**Kick-off: anti-sway bar kit for the lifted heavy pickup**

Owners who lift this solid-axle 4x4 say that the factory bar holds the front wheels too stiffly off road. We want a bolt-on front anti-sway bar kit: a bar carried under the frame, with a link to the axle on each side. It fits one truck at one lift height. Plan for 1,000 kits a year.

**What it fits**
- Frame: two M10 bolts a side, 82 mm apart lengthwise, up into the flat underside of the rail. The bolt lines are 816 mm apart across the truck. Each rail's outer side is 30 mm outboard of its bolt line.
- Axle: one upright tab a side, 8 mm thick with a 13 mm hole, inner faces 1,050 mm apart. At ride height the holes are 290 mm ahead of the middle of the frame bolts and 93 mm below the rail.

**What it must do**
- Resist roll with 35 to 55 N at each tab for every millimetre that one tab stands above the other, near ride height.
- Add no spring when both tabs rise or fall together by 80 mm.
- Carry 2 kN at each tab in hard cornering for the truck's life.
- Let one tab stand 110 mm above the other, at least 5,000 times.
- Follow the axle 20 mm to either side.
- Take up 8 mm of difference in tab height, up or down, at fitting.
- Let the owner free both links at the axle with no more than two hand tools.

**Limits**
- Loose pieces pack into a carton 1,050 x 250 x 150 mm inside.
- 14 kg at most, without frame bolts.
- Road salt, mud and stones; -30 to 70 °C.
- Cost aim: 300 euros a kit ex works, with tooling paid off over the first 2,000 kits.

Processes and suppliers are open.

# The design

**What the axle asks of the bar**

The links should hang plumb over the tabs, so each pulls about 290 mm ahead of the bar. I set the arms rising 18.5° at ride height, with 305 mm from the bar's axis to the link's upper ball. One tab 110 mm above the other then means about 22° of twist. The rate wanted, 35 to 55 N/mm, is 51 to 81 N m a degree at a 290 mm lever.

**A straight bar with separate arms**

The usual one-piece bent bar needs legs about 290 mm long. With the bar's own thickness they do not fit the 250 x 150 mm carton, even across its 292 mm diagonal. A straight bar with two bolted arms does. The arms swing outside the rails, with their inner faces 450 mm from the truck's middle.

The bar is 25.4 mm in diameter over 734 mm. That length alone gives πGd⁴/32L = 4,400 N m/rad, or 77 N m a degree; the thicker ends bring it to about 70. At the tabs this is 4,010 / 0.29² = 48 N/mm. A 28 mm bar would give about 67 and a 22 mm bar about 28, both outside the range.

At 22° the torque is 70 x 22 = 1,540 N m. A level arm then sees 5 kN at its link. The higher arm stands at about 29°, where its lever for a plumb push is 266 mm, which would give 5.8 kN. The link's top then leans back, which eases this a little, but I use 5.8 kN for the joints.

Shear in the body is 16T/πd³ = 480 MPa. The link also stands 99 mm outboard of the bearing's middle, which adds at most 360 MPa of bending. Together that is about 905 MPa, against a yield of about 1,330 MPa for 42CrMo4 at 46 HRC.

**Ends thicker than the body**

Splines cut straight into the 25.4 mm bar would have 23.3 mm roots and 620 MPa of nominal shear. The notch at a tooth's root roughly doubles that, past the 770 MPa shear yield. So the ends are upset. There are 51 stub teeth, 31.2 mm over the tips and 29.1 mm at the roots, with 318 MPa nominal and an estimated 700 MPa at the notch.

Inboard of each spline come a 28.8 mm neck for the hob to run out in, a 30° cone and a 34 mm journal. The journal is the thickest place, so brackets and collars slide on from the ends.

**Arms from plate, clamped twice**

A forged arm needs dies that 2,000 kits would have to pay for. I cut the arms from 20 mm S355 plate, bend them and broach the spline through the plate itself. Plate 30 mm thick would lengthen the spline, but it adds 2.4 kg a kit and breaks the 14 kg limit. At 20 mm the teeth see about 137 MPa, and bending just ahead of the spline is about 185 MPa against 345.

The heel is slit, and an M10 pinch bolt closes it to take out the spline's 0.04 mm of play. An M10 end bolt clamps washer, arm and thrust collar against the bar's cone. The bar ends 1.6 mm short of the washer, so the clamp closes on the arm and not on the bar.

A straight arm would put the ball 19 mm inboard of plumb. Leaning the link to suit would use 8° of its tilt. A spacer 19 mm longer would need about 52 kN of preload to stay shut, and the M12 bolt gives 42. A 10° outward bend in the arm puts the ball where it belongs.

**Bearings that add no spring**

Clamped rubber would wind up whenever both wheels rise. The bar turns instead in greased acetal bushings with about 0.2 mm of play. The collars stand 0.2 mm off the bushings' flanges, so the end bolts do not load them.

Each bushing is pressed into a steel tube, welded through two 6 mm webs under a top plate. The tube sits under the frame bolts, so the load goes almost straight up. With one link pushing and the other pulling, each bracket carries 5.8 x 1,014 / 817 = 7.2 kN.

**Links that set, tilt and come off**

Each link is two bought M20 rod ends, the lower screwed 30 mm into the upper and locked by a jam nut. A turnbuckle would adjust in place, but needs a sleeve, a left-hand thread and a second jam nut, for a length that is set once. The cost aim decides. Half a turn moves 1.25 mm, and the range is 10 mm each way from 141 mm between balls.

Sideways axle travel tilts the link up to 9°. The axle's roll adds 6° below, and the bent arm tip about as much above. Waisted spacers let both eyes tilt 20°.

At the axle, a shouldered M12 stud stays in the ball. Its collar bears on the tab's inner face. A wing welded to a hexagon nut lets fingers spin the nut, and a spanner tightens it to 100 N m. Fingers alone could not reach the 39 kN needed to hold 5.8 kN by friction at 0.15.

Slip at the stud could still work the nut off and let the link come away from the axle while driving. So the stud runs on past the wing tips, and a spring clip of 2.5 mm wire crosses it there. It goes in and out by hand, whichever way the wings stop. A loose nut meets the clip within about 3 mm, with its whole thread still on the stud.

**How each family is made**

- Bar: forge the ends, drill, tap and hob, harden, grind the journals and tooth tips, then phosphate and powder coat. Straightening after the quench and shot peening are bought in. A spring this hard is not plated, as plating could embrittle it.
- Arms: cut, bend, bore, cross drill, tap, broach and slit. The spline and clamped faces stay unpainted.
- Brackets: laser-cut plates of one thickness, welded in a jig. The tube is bored to 38 mm after welding.
- Bushings, preload washers, spacers and studs are turned, and the studs cross drilled. Thrust collars are cut from plate, then faced and bored. Wings are laser cut and bent.
- Rod ends, screws, nuts, spring clips and the remaining washers are bought.

The only forming dies are for the bar's ends.

**Order of assembly**

1. Weld, bore and coat the brackets; press in the bushings from outboard.
2. Grease the bar and slide on the brackets, collars and arms. One tooth out is 7.1°, or 38 mm at the tip, which the fitter sees.
3. Fit the preload washers and end bolts at 34 N m, then the pinch bolts at 47 N m.
4. Bolt the brackets to the frame. Build the links, bolt them to the arms, set their length and tighten the jam nuts.
5. Push the studs through the tabs, fit the wing nuts and push in the spring clips.

**Check against the brief**

- Frame and axle interfaces: met; holes 82 mm apart on lines 816 mm apart, studs 290 mm ahead and 93 mm below the rail, their collars 1,049 mm apart for the tabs' 1,050.
- Roll rate: met, 48 N/mm from the bar alone and about 44 if arms and joints give a little.
- 80 mm together: met; the arms swing about 16° and no spring is wound.
- 2 kN for life: to be tested. The spline root decides it.
- 110 mm, 5,000 times: the bar's body stays under yield; the spline's notch, at an estimated 700 of 770 MPa, isn't shown to and needs a detailed stress sum. Life to be tested. The estimate is about 7,000 cycles, and the body needs its shot peening.
- 20 mm sideways: met, about 15° of the 20° available.
- 8 mm of height: met, 10 mm each way.
- Two tools at the axle: met, a 19 mm spanner and a 6 mm key. The spring clip comes off by hand.
- Carton: met; arms and brackets end to end take 2 x (357 + 120) = 954 of its 1,050 mm, beside the 937 mm bar.
- Mass: met at about 12.3 kg: bar 4.2, arms 4.7, the rest 3.4.
- Temperature: missed at 70 °C by the bushing's mouth, see below. Salt, mud and stones: to be tested. The bushings should keep at least 0.08 mm of play.
- 300 euros: not costed; prices and tooling must be added up before release. Plate arms, plate brackets and the single-thread link serve it.

Weak spots still open:
- The forged ends carry only 0.45 mm a side for grinding, so every journal and neck needs checking for leftover skin.
- The upper link bolt slips at 42 x 0.15 = 6.3 kN, and the stud at about 6 kN, too close over the 5.8 kN load for an assumed friction. Both need more preload or serrated faces.
- The spring clip keeps the wing nut on, not tight. A loose link knocks, and its nut must then be tightened again, so the stud must be kept from slipping, as above.
- The studs stand 33 mm outside the tabs, so their room to the wheels at full lock needs checking on the truck.
- The arm's lower jaw may yield locally at first full articulation, and must be made deeper.
- The bushing's mouth sees an estimated 80 MPa of about 100 at room temperature. At 70 °C acetal keeps little over half of that, so the bore's flare or the material must change.
- The kit has no travel stop of its own and relies on the truck's; where those act must be measured on the truck.

design.py (build123d, millimetres) builds the pieces and their assembly, and ends with product, the parts list, where each made piece names the folder of its shop programs. Its other words: bodies: what moves as one, the first standing still; joins: how the copies of a body hold; joints: a tree, each at 0 in the pose drawn; holds_by: the pair that keeps a setting, or hand, or load; order: each copy with the way it comes from, and how far; show: about six seconds of the product at work; stands: false if it is held, hung or bolted down; mounted: what a wall, door or bench holds; flexes: a piece that bends as the hinge; part_of: the larger machine; posed: set so for the photo, and falls to its stop; yearly: how many are made in a year; spec: the ratings, loads, sizes and flows of such a product.

FILE: design.py
"""Torsion anti-sway bar kit: a splined bar in two frame brackets, two lever arms and two end links."""
from math import acos, atan2, cos, degrees, hypot, pi, radians, sin, sqrt, tan

from build123d import *


LEFT, RIGHT = SIDES = (-1, 1)
UP = (Align.CENTER, Align.CENTER, Align.MIN)
DOWN = (Align.CENTER, Align.CENTER, Align.MAX)
EDGE = 0.5  # broken edges of the turned pieces
PITCH = {10: 1.5, 12: 1.75, 20: 2.5}  # ISO coarse threads

# Arms: x along the arm from the bar's axis, z outward from the inner face
ARM_X = 450  # inner faces, from the middle of the bar
ARM_RISE = 18.5  # degrees over the level
ARM_T, TIP_R, ARM_CORNER = 20, 13, 2
ARM_TOP, ARM_BOTTOM = 28, -24  # edges at the knee
ARM_HEEL = [(-30, 25), (-32, -3), (-29, -23)]  # rear end, top to bottom; it is filled out to seat the pinch bolt
KNEE, TIP_LEG = 196, 110  # straight lengths before and after the knee
KNEE_ANGLE, KNEE_R = 10, 25  # the tips bend outward
LINK_HOLE = 12.2
SLIT = 1.5  # from the spline out through the heel
PINCH, PINCH_L, PINCH_HOLE, PINCH_AT = 10, 45, 10.5, 22  # closes the slit and takes out the spline's backlash
PINCH_SEAT, SPOT_D, PINCH_CLEAR = 24, 22, 28  # spot face's height and size, and the depth from it to the tapped jaw
VENT_D = 5.5  # drains the slit and the pinch bolt's hole
CLIP_HOLE, CLIP_AT = 12, (104, -10)  # for a brake-line clip, right arm only

# Thrust collars: each is clamped between its arm and a cone on the bar, and faces the bushing's flange
THRUST_AF, THRUST_T = 50, 14
THRUST_RIM = [(25.5, THRUST_T / 2), (29.5, THRUST_T / 2 - 2.5)]  # turned chamfer on the corners: radius, z
THRUST_TURN = 150  # degrees from the arm to one flat
THRUST_BORE = 31.4  # passes over the spline

# Bar: its ends are upset, so that the splines' notched roots and the necks are well over the body's size
BAR_D = 25.4
END_GAP = 1.6  # bar end to preload washer
BAR_L = 2 * (ARM_X + ARM_T - END_GAP)
MODULE, TEETH, FLANK = 0.6, 51, 25  # involute spline with stub teeth
SPLINE_D, SPLINE_ROOT = MODULE * (TEETH + 1), MODULE * (TEETH - 2.5)
SPLINE_MINOR, SPLINE_MAJOR, SPLINE_PLAY = SPLINE_ROOT + 0.4, SPLINE_D + 0.3, 0.04  # in the arm, until the pinch bolt is tightened
SEAT_D, SEAT_L = 34, 56  # the journal, under the whole bushing
BLEND_R = 22  # from the journal down to the body, which shows as a slight flare inboard of each bracket
NECK_D, NECK_R = SPLINE_ROOT - 0.3, 10  # the hob runs out in a neck under the collar
SLOPE, LEAD_IN = tan(radians(30)), 1.5  # the collar's cone, the teeth's inner ends and their lead-in
CONE_AT = ARM_X - THRUST_T
SEAT_AT, SPLINE_AT = CONE_AT - SEAT_L, ARM_X - (SPLINE_D - NECK_D) / 2 / SLOPE
NECK_AT = CONE_AT + (SEAT_D - NECK_D) / 2 / SLOPE
BLEND_AT = SEAT_AT - sqrt(BLEND_R**2 - (BLEND_R - (SEAT_D - BAR_D) / 2) ** 2)
END_BOLT, END_BOLT_L, END_TAPPED, END_DRILLED = 10, 25, 19, 23  # clamps washer, arm and collar on the cone
PRELOAD_D, PRELOAD_T, PRELOAD_HOLE, PRELOAD_CHAMFER = 33, 5, 10.5, 1.5

# Brackets and bushings
PLATE_T = 6
FLANGE_D, FLANGE_T = 46, 3
END_FLOAT = 0.2  # collar to flange: the end bolts put no load on bushing or bracket
WEB_X = CONE_AT - END_FLOAT - FLANGE_T  # outer face of the outer web
WEB_SPAN, WEB_TOP = 50, 43  # over both webs; bar's axis to the top plate
OUTER_WEB_R, OUTER_WEB_NOSE, OUTER_WEB_LIP = 27, 50, 15
INNER_WEB_R, INNER_WEB_HALF = 26, 23
TUBE_D, TUBE_L = 42, WEB_SPAN + 2
TUBE_WALL, TUBE_BORE, WEB_HOLE = 2.5, 38, TUBE_D + 0.3
TOP_HALF, TOP_R = 60, 18
TOP_INNER, TOP_FRONT, TOP_REAR = -30, 26, 34  # inner edge and the outer edge's ends, from the line of the holes
FRAME_HOLE, FRAME_PITCH = 11, 82  # for 3/8 in or M10 frame bolts
GUSSET_Y, GUSSET_FOOT, GUSSET_HEAD = 16, 18, 37
GUSSET_Z = sqrt((TUBE_D / 2) ** 2 - GUSSET_Y**2)  # where it stands on the tube
BUSH_D, BUSH_BORE, BUSH_LEAD = TUBE_BORE + 0.1, SEAT_D + 0.3, 1.5  # greased; pressing it in closes the bore to 0.2 of play
BUSH_FLARE, BUSH_FLARE_L = 0.25, 24  # the bore opens toward both ends, so the loaded bar slopes and lies along it

# Links: two heavy-shank rod ends (5/8 in bore on a 3/4 in shank, in metric sizes), the lower one screwed into the upper
LINK_L = 141  # between the balls; set in half turns, from 131 to 151
BALL_D, BALL_W, BALL_BORE = 28.58, 19, 16
EYE_D, EYE_W = 38, 14.3  # the lower eye is the upper one's size
SHANK, SHANK_AF, UPPER_REACH = 20, 24, 64  # the lower rod end's thread, and the upper one's hexagon
SHANK_IN, SHANK_TAPPED = 30, 41  # screwed in, and the depth that it may go
LOWER_REACH, THREAD_FROM = LINK_L - UPPER_REACH + SHANK_IN, 21  # from the lower ball
JAM_TURN = 15
UPPER_TILT, LOWER_TILT = 20, 24  # degrees each way

# Link bolts, high-misalignment spacers and axle studs
LINK_BOLT, UPPER_BOLT_L = 12, 70
UPPER_BOLT_THREAD = 30  # its plain shank reaches into the arm
INNER_SPACER, OUTER_SPACER, STUD_SPACER, COLLAR = (27, 8.5), (22, 5.5), (16.5, 2.5), (24, 8)  # diameter, height over the ball's face
NOSE_D, NOSE_LAND = 20.5, 0.3  # each nose goes on from the ball's round into a waist, so the eye can tilt over it
WAIST_D, WAIST_R, WAIST_AT = 17, 1.5, 2.7
SPACER_BORE, SPACER_SINK = 12.2, 13.8  # countersunk for the fillet under the bolt's head
PILOT_D, PILOT_L, STUD_PILOT_L = 15.95, 9, BALL_W - 0.3  # in the balls
AXLE_TAB, STUD_PLAIN = 8, 6.5  # room for the tab on the truck's axle, and the stud's plain shank in its 13 mm hole
STUD_L, STUD_KEY, STUD_KEY_L, STUD_DRILLED = 41, 6, 5, 7  # from the collar; a hexagon socket in its tip holds it
KEEPER_AT, KEEPER_HOLE, KEEPER_D = 31, 3, 2.5  # a spring clip crosses the stud past the wing tips, whichever way they stop
KEEPER_TIP, KEEPER_BACK, KEEPER_BEND, KEEPER_RISE = 12, 24, 4, 40  # its leg's ends from the stud's axis, and the other leg's bends
LOWER_BOLT, LOWER_BOLT_L, LOWER_HOLE, LOWER_TAPPED, LOWER_DRILLED = 10, 16, 10.5, 16, 19  # keeps the stud in its ball

# Wing nuts: fingers spin the wing, and a spanner tightens the DIN 929 weld nut under it
WELD_NUT, WELD_PILOT, WELD_PILOT_L = (19, 10), 14.7, 1.2  # across flats, height
WING_T, WING_HOLE = 2, 14.9
WING_WAIST, WING_ROOT = (5, 10.5), (11.5, 5.5)  # corners of its flat middle
WING_ANGLE, WING_R, WING_LEG = 50, 2, 8
WING_TURN = {LEFT: -55, RIGHT: 0}

# Standard fasteners
LOCK_NUT, JAM_NUT = (18, 12), (30, 10)  # across flats, height: ISO 7042 and ISO 4035
PINCH_HEAD = (16, 6.4)  # ISO 4017
END_HEAD, UPPER_HEAD, LOWER_HEAD = (16, 10, 8), (18, 7.5, 10), (16, 6, 7)  # size, height, key: ISO 4762, DIN 6912, DIN 7984
WASHER_D, WASHER_HOLE, WASHER_T = 24, 13, 2.5
LOCK, LOCK_SPLIT = (16, 10.2, 2.5), 0.4  # outside, hole, thickness: DIN 7980 M10
RIBBED = (18, 13, 1.5)  # locks the wing nut; drawn flat


def polar(r, angle):
    return r * cos(radians(angle)), r * sin(radians(angle))


def lobe(r, corners, apex):
    """A round end of radius r about the origin, through the apex, with tangents to the corners (counter-clockwise)."""
    first, last = [polar(r, degrees(atan2(y, x) + way * acos(r / hypot(x, y)))) for (x, y), way in ((corners[0], -1), (corners[-1], 1))]
    with BuildSketch() as outline:
        with BuildLine():
            Polyline(first, *corners, last)
            ThreePointArc(last, apex, first)
        make_face()
    return outline.sketch


def spline_flanks(minor, major, play=0):
    """Each involute flank of the shaft's teeth as three points, counter-clockwise round the spline."""
    pitch_r = MODULE * TEETH / 2

    def half_tooth(r):
        here, flank = acos(pitch_r * cos(radians(FLANK)) / r), radians(FLANK)
        return degrees(pi / 2 / TEETH + play / 2 / pitch_r + tan(flank) - flank - tan(here) + here)

    radii = (minor / 2, (minor + major) / 4, major / 2)
    return [[polar(r, 360 * k / TEETH + way * half_tooth(r)) for r in radii[::-way]] for k in range(TEETH) for way in (-1, 1)]


def spline(flanks):
    with BuildSketch() as section:
        with BuildLine():
            for flank, following in zip(flanks, flanks[1:] + flanks[:1]):
                ThreePointArc(*flank)
                Line(flank[-1], following[0])
        make_face()
    return section.sketch


def socket_flanks():
    return spline_flanks(SPLINE_MINOR, SPLINE_MAJOR, SPLINE_PLAY)


def turned(profile):
    """A piece of revolution about z from its (radius, z) corners."""
    with BuildPart() as piece:
        with BuildSketch(Plane.XZ):
            Polygon(*profile, align=None)
        revolve(axis=Axis.Z)
    return piece.part


def make_torsion_bar():
    half, out = BAR_L / 2, SEAT_D / 2 + 1
    with BuildPart() as bar:
        Cylinder(SEAT_D / 2, 2 * SPLINE_AT)
        for side in SIDES:
            end = Plane((0, 0, side * half), x_dir=(1, 0, 0), z_dir=(0, 0, side))
            with BuildSketch(end):
                add(spline(spline_flanks(SPLINE_ROOT, SPLINE_D)))
            extrude(amount=SPLINE_AT - half)
            with Locations(end):
                CounterSinkHole(END_BOLT / 2, END_BOLT / 2 + EDGE, END_TAPPED, 90)
                Hole((END_BOLT - PITCH[END_BOLT]) / 2, END_DRILLED)
        with BuildSketch(Plane.XZ) as cuts:
            neck, tip = NECK_D / 2, SPLINE_D / 2 - LEAD_IN * SLOPE
            Polygon((out, NECK_AT - (out - neck) / SLOPE), (out, SPLINE_AT + (out - neck) / SLOPE), (neck, SPLINE_AT), (neck, NECK_AT), align=None)
            fillet(cuts.vertices().sort_by_distance((neck, NECK_AT))[0], NECK_R)
            Polygon((out, half - (out - tip) / SLOPE), (out, half), (tip, half), align=None)  # lead-in
            mirror(about=Plane.XZ)
            with Locations((BAR_D / 2 + BLEND_R, 0)):
                SlotCenterToCenter(2 * BLEND_AT, 2 * BLEND_R, rotation=90)
        revolve(axis=Axis.Z, mode=Mode.SUBTRACT)
    return bar.part


def arm_root(side):
    """The arm's outline from the heel to the knee. The left arm is the right one's mirror image."""
    with BuildSketch() as root:
        Polygon(*[(x, side * y) for x, y in [(KNEE, ARM_BOTTOM), (KNEE, ARM_TOP), *ARM_HEEL][::side]], align=None)
        fillet(root.vertices().filter_by_position(Axis.X, -KNEE, 0), ARM_CORNER)
    return root.sketch


def arm_tip(side):
    """The arm's outline beyond the knee, about the link hole."""
    low, high = sorted((-TIP_LEG, side * y) for y in (ARM_BOTTOM, ARM_TOP))
    return lobe(TIP_R, [high, low], (TIP_R, 0))


ARM_TIP = Pos(KNEE, 0, ARM_T + KNEE_R) * Rot(0, -KNEE_ANGLE, 0) * Pos(TIP_LEG, 0, -ARM_T - KNEE_R)  # link hole, on the inner face


def pinch_seat(side):
    """The spot face on the arm's heel, with z up the pinch bolt."""
    return Plane((-PINCH_AT, side * PINCH_SEAT, ARM_T / 2), (1, 0, 0), (0, side, 0))


def make_arm(side):
    with BuildPart() as arm:
        with BuildSketch():
            add(arm_root(side))
            add(spline(socket_flanks()), mode=Mode.SUBTRACT)
            Rectangle(2 * PINCH_AT, SLIT, align=(Align.MAX, Align.CENTER), mode=Mode.SUBTRACT)
            with Locations((-PINCH_AT, 0)):
                Circle(VENT_D / 2, mode=Mode.SUBTRACT)
            if side == RIGHT:
                with Locations(CLIP_AT):
                    Circle(CLIP_HOLE / 2, mode=Mode.SUBTRACT)
        extrude(amount=ARM_T)
        revolve(arm.faces().sort_by(Axis.X)[-1], Axis((KNEE, 0, ARM_T + KNEE_R), (0, -1, 0)), KNEE_ANGLE)
        with BuildSketch(Plane(ARM_TIP)):
            add(arm_tip(side))
            Circle(LINK_HOLE / 2, mode=Mode.SUBTRACT)
        extrude(amount=ARM_T)
        Cone(SPLINE_MINOR / 2 + EDGE, SPLINE_MINOR / 2 - EDGE, 2 * EDGE, align=UP, mode=Mode.SUBTRACT)  # lead-in
        with Locations(pinch_seat(side)):
            Cylinder(SPOT_D / 2, PINCH_SEAT, align=UP, mode=Mode.SUBTRACT)
            Cylinder(PINCH_HOLE / 2, PINCH_CLEAR, align=DOWN, mode=Mode.SUBTRACT)
            Cylinder(PINCH / 2, PINCH_SEAT - ARM_BOTTOM, align=DOWN, mode=Mode.SUBTRACT)  # tapped
    return arm.part


def make_left_arm():
    return make_arm(LEFT)


def make_right_arm():
    return make_arm(RIGHT)


def thrust_bore():
    """(radius, z) through the thrust collar, from the cone that seats on the bar."""
    return [(SEAT_D / 2, THRUST_T / 2), (THRUST_BORE / 2, THRUST_T / 2 - (SEAT_D - THRUST_BORE) / 2 / SLOPE), (THRUST_BORE / 2, -THRUST_T / 2)]


def make_thrust_collar():
    with BuildPart() as collar:
        with BuildSketch():
            RegularPolygon(THRUST_AF / 2, 6, major_radius=False, rotation=30)
        extrude(amount=THRUST_T / 2, both=True)
        add(turned([*thrust_bore(), *[(r, -z) for r, z in THRUST_RIM], *THRUST_RIM[::-1]]), mode=Mode.INTERSECT)
    return collar.part


def make_preload_washer():
    with BuildPart() as washer:
        Cylinder(PRELOAD_D / 2, PRELOAD_T, align=UP)
        chamfer(washer.edges().sort_by(Axis.Z)[-1], PRELOAD_CHAMFER)
        Hole(PRELOAD_HOLE / 2)
    return washer.part


def make_top_plate():
    with BuildPart() as plate:
        with BuildSketch() as outline:
            Polygon((TOP_INNER, -TOP_HALF), (TOP_REAR, -TOP_HALF), (TOP_FRONT, TOP_HALF), (TOP_INNER, TOP_HALF), align=None)
            fillet(outline.vertices(), TOP_R)
            with GridLocations(0, FRAME_PITCH, 1, 2):
                Circle(FRAME_HOLE / 2, mode=Mode.SUBTRACT)
        extrude(amount=PLATE_T)
    return plate.part


def web(r, corners):
    with BuildPart() as plate:
        with BuildSketch():
            add(lobe(r, corners, (0, -r)))
            Circle(WEB_HOLE / 2, mode=Mode.SUBTRACT)
        extrude(amount=PLATE_T)
    return plate.part


def make_outer_web():
    return web(OUTER_WEB_R, [(OUTER_WEB_NOSE, WEB_TOP - OUTER_WEB_LIP), (OUTER_WEB_NOSE, WEB_TOP), (-OUTER_WEB_R, WEB_TOP)])


def make_inner_web():
    return web(INNER_WEB_R, [(INNER_WEB_HALF, WEB_TOP), (-INNER_WEB_HALF, WEB_TOP)])


def make_gusset():
    with BuildPart() as gusset:
        with BuildSketch():
            Polygon((0, GUSSET_Z), (GUSSET_FOOT, GUSSET_Z), (GUSSET_HEAD, WEB_TOP), (0, WEB_TOP), align=None)
        extrude(amount=PLATE_T)
    return gusset.part


def make_bracket_tube():
    with BuildPart() as tube:
        Cylinder(TUBE_D / 2, TUBE_L, align=UP)
        Hole(TUBE_BORE / 2)
        chamfer(tube.edges().filter_by(GeomType.CIRCLE), EDGE)
    return tube.part


def bushing_bore():
    """(radius, z) through the bushing, from its inner end."""
    r = BUSH_BORE / 2
    return [(r + BUSH_FLARE, TUBE_L), (r, TUBE_L - BUSH_FLARE_L), (r, BUSH_FLARE_L - FLANGE_T), (r + BUSH_FLARE, -FLANGE_T)]


def make_bushing():
    with BuildPart() as bushing:
        Cylinder(BUSH_D / 2, TUBE_L, align=UP)
        chamfer(bushing.edges().sort_by(Axis.Z)[-1], BUSH_LEAD, EDGE)
        Cylinder(FLANGE_D / 2, FLANGE_T, align=DOWN)
        add(turned([(0, TUBE_L), *bushing_bore(), (0, -FLANGE_T)]), mode=Mode.SUBTRACT)
    return bushing.part


def waisted(size, pilot_l):
    """A pilot in the ball, a nose on its face at z = 0, a waist and a flange."""
    (d, high), centre = size, Vector(WAIST_D / 2 + WAIST_R, -WAIST_AT)
    start, bottom, end = [centre + polar(WAIST_R, angle) for angle in (135, 180, 270)]
    with BuildPart() as piece:
        with BuildSketch(Plane.XZ):
            with BuildLine():
                Polyline(end, (d / 2, end.Y), (d / 2, EDGE - high), (d / 2 - EDGE, -high), (0, -high), (0, pilot_l), (PILOT_D / 2 - EDGE, pilot_l),
                         (PILOT_D / 2, pilot_l - EDGE), (PILOT_D / 2, 0), (NOSE_D / 2, 0), (NOSE_D / 2, -NOSE_LAND), start)
                ThreePointArc(start, bottom, end)
            make_face()
        revolve(axis=Axis.Z)
    return piece.part


def spacer(size):
    with BuildPart() as piece:
        add(waisted(size, PILOT_L))
        with Locations(-Plane.XY.offset(-size[1])):
            CounterSinkHole(SPACER_BORE / 2, SPACER_SINK / 2, counter_sink_angle=90)
    return piece.part


def make_inner_spacer():
    return spacer(INNER_SPACER)


def make_outer_spacer():
    return spacer(OUTER_SPACER)


def make_stud_spacer():
    d, high = STUD_SPACER
    with BuildPart() as washer:
        add(turned([(0, 0), (NOSE_D / 2, 0), (NOSE_D / 2, NOSE_LAND), (d / 2, high), (0, high)]))
        with Locations((0, 0, high)):
            CounterSinkHole(LOWER_HOLE / 2, LOWER_HOLE / 2 + EDGE, counter_sink_angle=90)
    return washer.part


def make_axle_stud():
    face, tip = -COLLAR[1], -COLLAR[1] - STUD_L
    with BuildPart() as stud:
        add(waisted(COLLAR, STUD_PILOT_L))
        with Locations((0, 0, face)):
            Cylinder(LINK_BOLT / 2, STUD_L, align=DOWN)
        fillet(stud.edges().filter_by_position(Axis.Z, face - 0.1, face + 0.1).sort_by(SortBy.LENGTH)[0], EDGE)
        chamfer(stud.edges().sort_by(Axis.Z)[0], 2 * EDGE)
        with Locations((0, 0, STUD_PILOT_L)):
            CounterSinkHole(LOWER_BOLT / 2, LOWER_BOLT / 2 + EDGE, LOWER_TAPPED, 90)
            Hole((LOWER_BOLT - PITCH[LOWER_BOLT]) / 2, LOWER_DRILLED)
        with Locations((0, 0, face - KEEPER_AT)):
            Cylinder(KEEPER_HOLE / 2, 2 * LINK_BOLT, rotation=(0, 90, 0), mode=Mode.SUBTRACT)
        with Locations((0, 0, tip)):
            Cylinder(STUD_KEY / 2 + 0.05, STUD_DRILLED, align=UP, mode=Mode.SUBTRACT)
        with BuildSketch(Plane.XY.offset(tip)):
            RegularPolygon(STUD_KEY / 2, 6, major_radius=False)
        extrude(amount=STUD_KEY_L, mode=Mode.SUBTRACT)
    return stud.part


def wing_middle():
    with BuildSketch() as middle:
        Polygon((0, 0), (WING_ROOT[0], 0), WING_ROOT, WING_WAIST, (0, WING_WAIST[1]), align=None)
        mirror(about=Plane.XZ)
        mirror(about=Plane.YZ)
        Circle(WING_HOLE / 2, mode=Mode.SUBTRACT)
    return middle.sketch


def wing_tip(straight=0):
    """One wing along x from its root, longer by the straight."""
    with BuildSketch() as tip:
        Rectangle(straight + WING_LEG, 2 * WING_ROOT[1], align=(Align.MIN, Align.CENTER))
        fillet(tip.vertices().group_by(Axis.X)[-1], WING_ROOT[1] - 1)
    return tip.sketch


def make_wing():
    axis = Axis((WING_ROOT[0], 0, WING_T + WING_R), (0, -1, 0))
    with BuildPart() as wing:
        extrude(wing_middle(), WING_T, dir=(0, 0, 1))
        revolve(wing.faces().sort_by(Axis.X)[-1], axis, WING_ANGLE)
        with BuildSketch(Plane(Pos(axis.position) * Rot(0, -WING_ANGLE, 0) * Pos(0, 0, -WING_T - WING_R))):
            add(wing_tip())
        extrude(amount=WING_T)
        mirror(about=Plane.YZ)
    return wing.part


# Bought parts. A rod end's bore lies along y and its shank points down.
def rod_end_body(shank):
    with BuildPart() as body:
        Cylinder(EYE_D / 2, EYE_W, rotation=(90, 0, 0))
        fillet(body.edges().filter_by(GeomType.CIRCLE), EYE_W * 0.15)
        add(shank)
        with Locations(*[(0, side * EYE_W / 2, 0) for side in SIDES]):  # the race lies below the eye's faces
            Cylinder(BALL_D * 0.35 + EYE_D * 0.15, EYE_W * 0.1, rotation=(90, 0, 0), mode=Mode.SUBTRACT)
        Sphere(BALL_D / 2 + 0.03, mode=Mode.SUBTRACT)
    return body.part


def make_upper_rod_end():
    r, end, neck = SHANK_AF / 2, -UPPER_REACH, -EYE_D / 2
    with BuildPart() as shank:
        with BuildSketch(Plane.XY.offset(end)):
            RegularPolygon(r, 6, major_radius=False)
        extrude(amount=UPPER_REACH)
        add(turned([(0, end), (r - 0.2, end), (r + 2, end + 1.3), (r + 2, neck - 4), (r - 6, neck + 2), (r - 6, neck + 4), (0, neck + 4)]), mode=Mode.INTERSECT)
        with Locations((0, 0, end)):
            Cylinder(SHANK / 2, SHANK_TAPPED, align=UP, mode=Mode.SUBTRACT)
    return rod_end_body(shank.part)

def make_lower_rod_end():
    r, end, neck, pitch = SHANK / 2, -LOWER_REACH, -EYE_D / 2, PITCH[SHANK]
    root, flat, wide = r - 0.6 * pitch, 0.08 * pitch, 0.45 * pitch
    with BuildPart() as groove:  # one turn of the thread
        with BuildSketch(Plane.XZ):
            Polygon((root, -flat), (r + 0.1, -wide), (r + 0.1, wide), (root, flat), align=None)
        sweep(path=Edge.make_helix(pitch, pitch, r), is_frenet=True)
    with BuildPart() as shank:
        add(turned([(0, end), (r - 2, end), (r, end + 2), (r, -THREAD_FROM), (r - 4, neck + 3), (0, neck + 3)]))
        with Locations(*[(0, 0, end + k * pitch) for k in range(int((LOWER_REACH - THREAD_FROM) / pitch) + 1)]):
            add(groove.part, mode=Mode.SUBTRACT)
    return rod_end_body(shank.part)


def make_ball():
    with BuildPart() as ball:
        Sphere(BALL_D / 2)
        Box(BALL_D, BALL_W, BALL_D, mode=Mode.INTERSECT)
        with Locations(*[Plane((0, side * BALL_W / 2, 0), z_dir=(0, side, 0)) for side in SIDES]):
            CounterSinkHole(BALL_BORE / 2, BALL_BORE / 2 + EDGE, counter_sink_angle=90)
    return ball.part


def make_cap_screw(d, length, size):
    head, high, key = size
    with BuildPart() as screw:
        Cylinder(head / 2, high, align=UP)
        Cylinder(d / 2, length, align=DOWN)
        chamfer(screw.edges().sort_by(Axis.Z)[-1], d / 10)
        chamfer(screw.edges().sort_by(Axis.Z)[0], 0.6)
        with BuildSketch(Plane.XY.offset(high)):
            RegularPolygon(key / 2, 6, major_radius=False)
        extrude(amount=-0.55 * high, mode=Mode.SUBTRACT)
    return screw.part

def hexagon(af, high):
    corner = af / sqrt(3)
    bevel = (corner - af / 2) * 0.8
    with BuildPart() as block:
        with BuildSketch():
            RegularPolygon(corner, 6)
        extrude(amount=high)
        add(turned([(0, 0), (af / 2, 0), (corner, bevel), (corner, high - bevel), (af / 2, high), (0, high)]), mode=Mode.INTERSECT)
    return block.part


def make_pinch_bolt():
    with BuildPart() as bolt:
        add(hexagon(*PINCH_HEAD))
        Cylinder(PINCH / 2, PINCH_L, align=DOWN)
        chamfer(bolt.edges().sort_by(Axis.Z)[0], 0.6)
    return bolt.part


def make_nut(d, size):
    with BuildPart() as nut:
        add(hexagon(*size))
        Hole(d / 2)
    return nut.part


def make_wing_nut():
    with BuildPart() as nut:
        add(hexagon(*WELD_NUT))
        Cylinder(WELD_PILOT / 2, WELD_NUT[1] + WELD_PILOT_L, align=UP)
        Hole(LINK_BOLT / 2)
    return nut.part


def make_spring_clip():
    """The straight leg lies along x, through the stud. The other is drawn sprung open, as it slides over the stud."""
    over = (LINK_BOLT + KEEPER_D) / 2 + 0.02
    low = (over + KEEPER_BEND) * cos(radians(KEEPER_RISE)) - KEEPER_BEND
    with BuildPart() as clip:
        with BuildLine():
            leg = Line((KEEPER_TIP, 0), (-KEEPER_BACK, 0))
            loop = JernArc(leg @ 1, leg % 1, low / 2, -180)
            back = Line(loop @ 1, (-(over + KEEPER_BEND) * sin(radians(KEEPER_RISE)), low))
            dip = JernArc(back @ 1, back % 1, KEEPER_BEND, KEEPER_RISE)
            crown = JernArc(dip @ 1, dip % 1, over, -KEEPER_RISE)
            JernArc(crown @ 1, crown % 1, KEEPER_BEND, KEEPER_RISE)
        with BuildSketch(Plane((KEEPER_TIP, 0, 0), z_dir=(-1, 0, 0))):
            Circle(KEEPER_D / 2)
        sweep()
    return clip.part


def make_washer(d, hole, thick, split=0):
    with BuildPart() as washer:
        Cylinder(d / 2, thick, align=UP)
        Hole(hole / 2)
        if split:
            with Locations((d / 2, 0, thick / 2)):
                Box(d / 2, split, 4 * thick, rotation=(30, 0, 0), mode=Mode.SUBTRACT)
    return washer.part


# Places. The lower eyes touch z = 0.
LINK_OUT = ARM_T + INNER_SPACER[1] + BALL_W / 2  # arm's inner face to the ball's centre
LINK_TOP = LINK_L + EYE_D / 2
BAR_Z = LINK_TOP - (ARM_TIP * Pos(0, 0, LINK_OUT)).position.X * sin(radians(ARM_RISE))
ALONG_ARM = (0, *polar(1, ARM_RISE))
FLIP = Rot(180, 0, 0)


def on_bar(side, x, x_dir=ALONG_ARM, way=1):
    """On the bar's axis, x from its middle, with z pointing outward (way 1) or inward (way -1)."""
    return Plane((side * x, 0, BAR_Z), x_dir, (side * way, 0, 0)).location


def on_link_bolt(side, z):
    """On the upper link bolt, z outward from the arm's inner face."""
    return on_bar(side, ARM_X) * ARM_TIP * Pos(0, 0, z)


def on_link(side, drop):
    """On the plumb link, drop below the upper ball, with y toward the upper bolt's head."""
    ball = Plane(on_link_bolt(side, LINK_OUT))
    return Plane(ball.origin - Vector(0, 0, drop), ball.z_dir.cross(Vector(0, 0, 1)), (0, 0, 1)).location


def on_stud(side, z):
    """On the axle stud, z outward from the ball's centre."""
    return Plane(on_link(side, LINK_L).position, (0, 1, 0), (side, 0, 0)).location * Pos(0, 0, z)


def collar_place(side):
    return on_bar(side, ARM_X - THRUST_T / 2, (0, *polar(1, ARM_RISE + THRUST_TURN)), way=-1)


def on_pinch_bolt(side, z):
    """On the pinch bolt, z over its seat."""
    return on_bar(side, ARM_X) * pinch_seat(side).location * Pos(0, 0, z)


def web_place(side, x):
    return Plane.YZ.shift_origin((0, 0, BAR_Z)).offset(side * x - PLATE_T / 2).location


def top_place(side):
    return Pos(side * (WEB_X - WEB_SPAN / 2), 0, BAR_Z + WEB_TOP + PLATE_T / 2) * Rot(0, 90 - 90 * side, 0) * Pos(0, 0, -PLATE_T / 2)


def gusset_place(side):
    return Plane((side * (WEB_X - PLATE_T), -GUSSET_Y - PLATE_T / 2, BAR_Z), (-side, 0, 0), (0, side, 0)).location * Pos(0, 0, -PLATE_T / 2)


if __name__ == "__main__":
    collar, top, outer_web, inner_web, gusset = make_thrust_collar(), make_top_plate(), make_outer_web(), make_inner_web(), make_gusset()
    tube, bushing, preload, stud, wing = make_bracket_tube(), make_bushing(), make_preload_washer(), make_axle_stud(), make_wing()
    upper, lower, ball = make_upper_rod_end(), make_lower_rod_end(), make_ball()
    ball_face, end_face = BALL_W / 2, ARM_X + ARM_T
    tab_face = ball_face + COLLAR[1] + AXLE_TAB
    nut_face = tab_face + RIBBED[2]
    assembly = Compound(children=[
        on_bar(RIGHT, 0) * make_torsion_bar(),  # Torsion bar-1
        on_bar(LEFT, ARM_X) * make_left_arm(),  # Left arm-1
        on_bar(RIGHT, ARM_X) * make_right_arm(),  # Right arm-1
        *[collar_place(s) * collar for s in SIDES],  # Thrust collar
        *[on_pinch_bolt(s, 0) * make_washer(*LOCK, LOCK_SPLIT) for s in SIDES],  # Pinch washer
        *[on_pinch_bolt(s, LOCK[2]) * make_pinch_bolt() for s in SIDES],  # Pinch bolt
        *[on_bar(s, end_face) * preload for s in SIDES],  # Preload washer
        *[on_bar(s, end_face + PRELOAD_T) * make_washer(*LOCK, LOCK_SPLIT) for s in SIDES],  # Lock washer
        *[on_bar(s, end_face + PRELOAD_T + LOCK[2]) * make_cap_screw(END_BOLT, END_BOLT_L, END_HEAD) for s in SIDES],  # End bolt
        *[top_place(s) * top for s in SIDES],  # Top plate
        *[web_place(s, WEB_X - PLATE_T / 2) * outer_web for s in SIDES],  # Outer web
        *[web_place(s, WEB_X - WEB_SPAN + PLATE_T / 2) * inner_web for s in SIDES],  # Inner web
        *[gusset_place(s) * gusset for s in SIDES],  # Gusset
        *[on_bar(s, WEB_X, way=-1) * tube for s in SIDES],  # Bracket tube
        *[on_bar(s, WEB_X, way=-1) * bushing for s in SIDES],  # Bushing
        *[on_link_bolt(s, LINK_OUT - ball_face) * make_inner_spacer() for s in SIDES],  # Inner spacer
        *[on_link_bolt(s, LINK_OUT + ball_face) * FLIP * make_outer_spacer() for s in SIDES],  # Outer spacer
        *[on_link_bolt(s, LINK_OUT + ball_face + OUTER_SPACER[1]) * make_cap_screw(LINK_BOLT, UPPER_BOLT_L, UPPER_HEAD) for s in SIDES],  # Upper bolt
        *[on_link_bolt(s, 0) * FLIP * make_washer(WASHER_D, WASHER_HOLE, WASHER_T) for s in SIDES],  # Washer
        *[on_link_bolt(s, -WASHER_T) * FLIP * make_nut(LINK_BOLT, LOCK_NUT) for s in SIDES],  # Lock nut
        *[on_link_bolt(s, LINK_OUT) * Rot(90, 0, 0) * ball for s in SIDES],  # Upper ball
        *[on_link(s, 0) * upper for s in SIDES],  # Upper rod end
        *[on_link(s, UPPER_REACH + JAM_NUT[1]) * Rot(0, 0, JAM_TURN) * make_nut(SHANK, JAM_NUT) for s in SIDES],  # Jam nut
        *[Pos(on_stud(s, 0).position) * Rot(0, 0, 90) * FLIP * lower for s in SIDES],  # Lower rod end
        *[on_stud(s, 0) * Rot(90, 0, 0) * ball for s in SIDES],  # Lower ball
        *[on_stud(s, ball_face) * FLIP * stud for s in SIDES],  # Axle stud
        *[on_stud(s, -ball_face) * FLIP * make_stud_spacer() for s in SIDES],  # Stud spacer
        *[on_stud(s, -ball_face - STUD_SPACER[1]) * FLIP * make_cap_screw(LOWER_BOLT, LOWER_BOLT_L, LOWER_HEAD) for s in SIDES],  # Lower bolt
        *[on_stud(s, tab_face) * make_washer(*RIBBED) for s in SIDES],  # Stud washer
        *[on_stud(s, nut_face) * Rot(0, 0, WING_TURN[s]) * make_wing_nut() for s in SIDES],  # Wing nut
        *[on_stud(s, nut_face + WELD_NUT[1]) * Rot(0, 0, WING_TURN[s]) * wing for s in SIDES],  # Wing
        *[on_stud(s, ball_face + COLLAR[1] + KEEPER_AT) * make_spring_clip() for s in SIDES],  # Spring clip
    ])


def copies(n, *names):
    return [f"{name}-{n}" for name in names]


def made(name, material, finish, **more):
    return {name: {"folder": name.lower().replace(" ", "_"), "material": material, "finish": finish, **more}}


def thread(male, d, start, end):
    return [{"male": male, "d": d, "pitch": PITCH[d], "from": [0, 0, start], "to": [0, 0, end]}]


def link_bolt(standard, d, length, threaded):
    name = f"low-head socket screw M{d}x{length}, {standard}, class 10.9"
    return {"bought": name, "material": ZINC, "finish": ZINC, "threads": thread(True, d, threaded - length, -length)}


def lock_washer(kind, size):
    outside, hole, thick = size
    return {"bought": f"{kind}, {hole} x {outside} x {thick}", **YELLOW_ZINC, "grams": 2}


def ball_range(tilt, turn):
    return {"tilt": [-tilt, tilt], "lean": [-tilt, tilt], "turn": [-turn, turn]}


def side_joints(side, n, name, arm):
    """Two ball joints, and the screw that sets the link's length once its jam nut is run back. Ten millimetres out leave one diameter engaged."""
    ball, eye, turns = Plane(on_link_bolt(side, LINK_OUT)), Plane(on_stud(side, 0)), 360 / PITCH[SHANK]
    screw = {"type": "screw", "at": eye.origin, "axis": [0, 0, -1], "pitch": PITCH[SHANK], "holds_by": [f"Jam nut-{n}", f"Upper rod end-{n}"]}
    shorter, free = (SHANK_TAPPED - SHANK_IN) * turns, (LINK_L - UPPER_REACH - JAM_NUT[1] - THREAD_FROM) * turns
    return [
        {"name": f"{name} upper joint", "type": "ball", "on": arm, "moves": f"{name} link", "at": ball.origin, "axis": ball.z_dir,
         "range": ball_range(UPPER_TILT, 60), "holds_by": "load"},
        {"name": f"{name} length", **screw, "on": f"{name} link", "moves": f"{name} adjuster", "range": [-shorter, SHANK_TAPPED * turns],
         "comes_out": True, "after": {f"{name} jam": shorter}},
        {"name": f"{name} jam", **screw, "on": f"{name} adjuster", "moves": f"{name} jam nut", "range": [0, free]},
        {"name": f"{name} lower joint", "type": "ball", "on": f"{name} adjuster", "moves": f"{name} stud", "at": eye.origin, "axis": eye.z_dir,
         "range": ball_range(LOWER_TILT, 180), "holds_by": "load"},
    ]


def put(name, way, travel):
    return {"put": [name], "from": list(way), "travel": travel}


def side_steps(side, n, arm):
    out, up = Vector(side, 0, 0), Vector(0, 0, 1)
    bolt, pinch = Plane(on_link_bolt(side, 0)).z_dir, Plane(on_pinch_bolt(side, 0)).z_dir
    return [
        {"group": f"bracket {n}", "steps": [
            {"put": [f"Bracket tube-{n}"]}, put(f"Outer web-{n}", out, 20), put(f"Inner web-{n}", -out, 20),
            put(f"Gusset-{n}", up, 40), put(f"Top plate-{n}", up, 20), put(f"Bushing-{n}", out, 60)]},
        put(f"@bracket {n}", out, 100),
        put(f"Thrust collar-{n}", out, 45), put(arm, out, 30),
        put(f"Preload washer-{n}", out, 15), put(f"Lock washer-{n}", out, 15), put(f"End bolt-{n}", out, 35),
        put(f"Pinch washer-{n}", pinch, 15), put(f"Pinch bolt-{n}", pinch, 55),
        {"group": f"wing nut {n}", "steps": [{"put": [f"Wing nut-{n}"]}, put(f"Wing-{n}", out, 15)]},
        {"group": f"link {n}", "steps": [
            {"put": [f"Lower rod end-{n}", f"Lower ball-{n}"]}, put(f"Jam nut-{n}", up, 50),
            {"put": [f"Upper rod end-{n}", f"Upper ball-{n}"], "from": up, "travel": 40},
            put(f"Inner spacer-{n}", -bolt, 20), put(f"Outer spacer-{n}", bolt, 20), put(f"Upper bolt-{n}", bolt, 80),
            put(f"Axle stud-{n}", out, 25), put(f"Stud spacer-{n}", -out, 15), put(f"Lower bolt-{n}", -out, 25)]},
        put(f"@link {n}", bolt, 50), put(f"Washer-{n}", -bolt, 25), put(f"Lock nut-{n}", -bolt, 25),
        put(f"Stud washer-{n}", out, 40), put(f"@wing nut {n}", out, 40), put(f"Spring clip-{n}", (0, -1, 0), 40),
    ]


S355, ALLOY, BLACK, ZINC = "structural steel S355", "alloy steel 42CrMo4", "black paint", "zinc steel"
YELLOW_ZINC = {"material": ZINC, "finish": "brass"}
ON_BAR = ("Preload washer", "Lock washer", "End bolt")
ON_ARM = ("Thrust collar", "Pinch washer", "Pinch bolt", "Inner spacer", "Outer spacer", "Upper ball", "Upper bolt", "Washer", "Lock nut")
STUD = ("Lower ball", "Axle stud", "Stud spacer", "Lower bolt", "Stud washer", "Wing nut", "Wing", "Spring clip")
WELDS = [("Outer web", "Bracket tube"), ("Inner web", "Bracket tube"), ("Top plate", "Outer web"), ("Top plate", "Inner web"),
         ("Gusset", "Outer web"), ("Gusset", "Top plate"), ("Gusset", "Bracket tube")]
SPLIT_NAME = f"spring lock washer M{END_BOLT}, DIN 7980, square section"
UPPER_NAME = f"female rod end M{SHANK}, heavy shank, right-hand, bore {BALL_BORE}, 28.5 kN"
LOWER_NAME = f"rod end M{SHANK}, male, long heavy shank, right-hand, bore {BALL_BORE}, 28.5 kN"
TWIST = 25
LINK_LOAD = 5000

product = {
    "name": "Torsion anti-sway bar kit",
    "yearly": 1000,
    "pieces": {
        **made("Torsion bar", ALLOY, "#d5d8dc paint"),  # silver powder: a spring this hard is not plated
        **made("Left arm", S355, BLACK),
        **made("Right arm", S355, BLACK),
        **made("Thrust collar", S355, BLACK),
        **made("Top plate", S355, BLACK),
        **made("Outer web", S355, BLACK),
        **made("Inner web", S355, BLACK),
        **made("Gusset", S355, BLACK),
        **made("Bracket tube", S355, BLACK),
        **made("Bushing", "acetal (POM)", "black plastic"),
        **made("Preload washer", "stainless steel 420", "stainless steel"),
        **made("Inner spacer", ALLOY, ZINC),
        **made("Outer spacer", ALLOY, ZINC),
        **made("Stud spacer", ALLOY, ZINC),
        **made("Axle stud", ALLOY, ZINC, threads=thread(True, LINK_BOLT, -COLLAR[1] - STUD_PLAIN, -COLLAR[1] - STUD_L)),
        **made("Wing", "steel DC01", ZINC),
        "Upper rod end": {"bought": UPPER_NAME, "material": ZINC, "finish": ZINC, "grams": 135,
                          "threads": thread(False, SHANK, -UPPER_REACH, SHANK_TAPPED - UPPER_REACH)},
        "Upper ball": {"bought": UPPER_NAME, "material": "bearing steel", "finish": "chrome", "grams": 51},
        "Lower rod end": {"bought": LOWER_NAME, "material": ZINC, "finish": ZINC, "grams": 240,
                          "threads": thread(True, SHANK, -LOWER_REACH, -THREAD_FROM)},
        "Lower ball": {"bought": LOWER_NAME, "material": "bearing steel", "finish": "chrome", "grams": 51},
        "Pinch bolt": {"bought": f"ISO4017 M{PINCH}x{PINCH_L}", **YELLOW_ZINC},  # class 10.9, 47 N m with a ring spanner from behind
        "End bolt": {"bought": f"ISO4762 M{END_BOLT}x{END_BOLT_L}", **YELLOW_ZINC},  # class 10.9, 34 N m
        "Pinch washer": lock_washer(SPLIT_NAME, LOCK),
        "Lock washer": lock_washer(SPLIT_NAME, LOCK),
        "Upper bolt": link_bolt("DIN 6912", LINK_BOLT, UPPER_BOLT_L, UPPER_BOLT_THREAD),  # 100 N m: 42 kN of its 56 kN proof load, on unpainted faces
        "Washer": {"bought": f"ISO7089 M{LINK_BOLT}", **YELLOW_ZINC},  # 300 HV
        "Lock nut": {"bought": f"all-metal lock nut M{LINK_BOLT}, ISO 7042, class 10", **YELLOW_ZINC, "grams": 15,
                     "threads": thread(False, LINK_BOLT, 0, LOCK_NUT[1])},
        "Jam nut": {"bought": f"ISO4035 M{SHANK}", "finish": ZINC},  # 100 N m against the upper rod end's hexagon
        "Lower bolt": link_bolt("DIN 7984", LOWER_BOLT, LOWER_BOLT_L, LOWER_BOLT_L),  # 30 N m, with thread-locking adhesive
        "Stud washer": {**lock_washer(f"ribbed conical lock washer M{LINK_BOLT}", RIBBED), "finish": ZINC},
        "Wing nut": {"bought": f"hexagon weld nut M{LINK_BOLT}, DIN 929, plain steel", "material": "mild steel", "finish": ZINC, "grams": 14,
                     "threads": thread(False, LINK_BOLT, 0, WELD_NUT[1])},  # plated with its wing; 100 N m on the axle's tab
        "Spring clip": {"bought": f"R-clip, {KEEPER_D} mm wire, for a {LINK_BOLT} mm shaft", "material": "stainless steel",
                        "finish": "stainless steel", "grams": 3},
    },
    "bodies": {
        "brackets": ["Top plate-1", "Top plate-2"],
        "bar": ["Torsion bar-1", *copies(1, *ON_BAR), *copies(2, *ON_BAR), "Left arm-1", *copies(1, *ON_ARM)],
        "right arm": ["Right arm-1", *copies(2, *ON_ARM)],
        "left link": ["Upper rod end-1"], "left adjuster": ["Lower rod end-1"], "left jam nut": ["Jam nut-1"], "left stud": copies(1, *STUD),
        "right link": ["Upper rod end-2"], "right adjuster": ["Lower rod end-2"], "right jam nut": ["Jam nut-2"], "right stud": copies(2, *STUD),
    },
    "joins": [
        *[[*copies(n, *pair), "weld"] for n in (1, 2) for pair in WELDS],  # MIG fillets
        *[[*copies(n, "Wing", "Wing nut"), "weld"] for n in (1, 2)],  # projection welds
        *[[*copies(n, "Bushing", "Bracket tube"), "press"] for n in (1, 2)],
        *[[*copies(n, "Spring clip", "Axle stud"), "clamp"] for n in (1, 2)],  # by its own spring
        *[[arm, "Torsion bar-1", "clamp"] for arm in ("Left arm-1", "Right arm-1")],
    ],
    "joints": [  # the truck's axle moves the arms, and its bump stops and dampers end their travel
        {"name": "swing", "type": "hinge", "on": "brackets", "moves": "bar", "at": [0, 0, BAR_Z], "axis": [1, 0, 0], "holds_by": "load", "posed": True},
        {"name": "twist", "type": "hinge", "on": "bar", "moves": "right arm", "at": [0, 0, BAR_Z], "axis": [1, 0, 0], "range": [-TWIST, TWIST],
         "flexes": "Torsion bar-1"},
        *side_joints(LEFT, 1, "left", "bar"), *side_joints(RIGHT, 2, "right", "right arm"),
    ],
    "order": [{"put": ["Torsion bar-1"]}, *side_steps(LEFT, 1, "Left arm-1"), *side_steps(RIGHT, 2, "Right arm-1")],
    "show": [
        {"move": {"swing": 20, "left upper joint.turn": 20, "right upper joint.turn": -20}, "seconds": 1.2},
        {"move": {"swing": -15, "left upper joint.turn": -15, "right upper joint.turn": 15}, "seconds": 1.4},
        {"move": {"swing": 12, "twist": -24, "left upper joint.turn": 12, "right upper joint.turn": 12}, "seconds": 1.2},
        {"move": {"swing": -12, "twist": 24, "left upper joint.turn": -12, "right upper joint.turn": -12}, "seconds": 1.4},
        {"move": {"swing": 0, "twist": 0, "left upper joint.turn": 0, "right upper joint.turn": 0}, "seconds": 1},
    ],
    "stands": False,
    "mounted": ["Top plate-1", "Top plate-2"],  # the four frame bolts and the axle's two tabs are left out
    "part_of": "pickup truck's front suspension",
    "spec": {
        "loads": [*[{"on": f"Axle stud-{n}", "newtons": LINK_LOAD, "way": [0, 0, side]} for n, side in zip((1, 2), SIDES)],
                  {"joint": "twist", "newtons": LINK_LOAD}],
        "mates": [[plate, f"holes {FRAME_PITCH}"] for plate in ("Top plate-1", "Top plate-2")],
    },
}
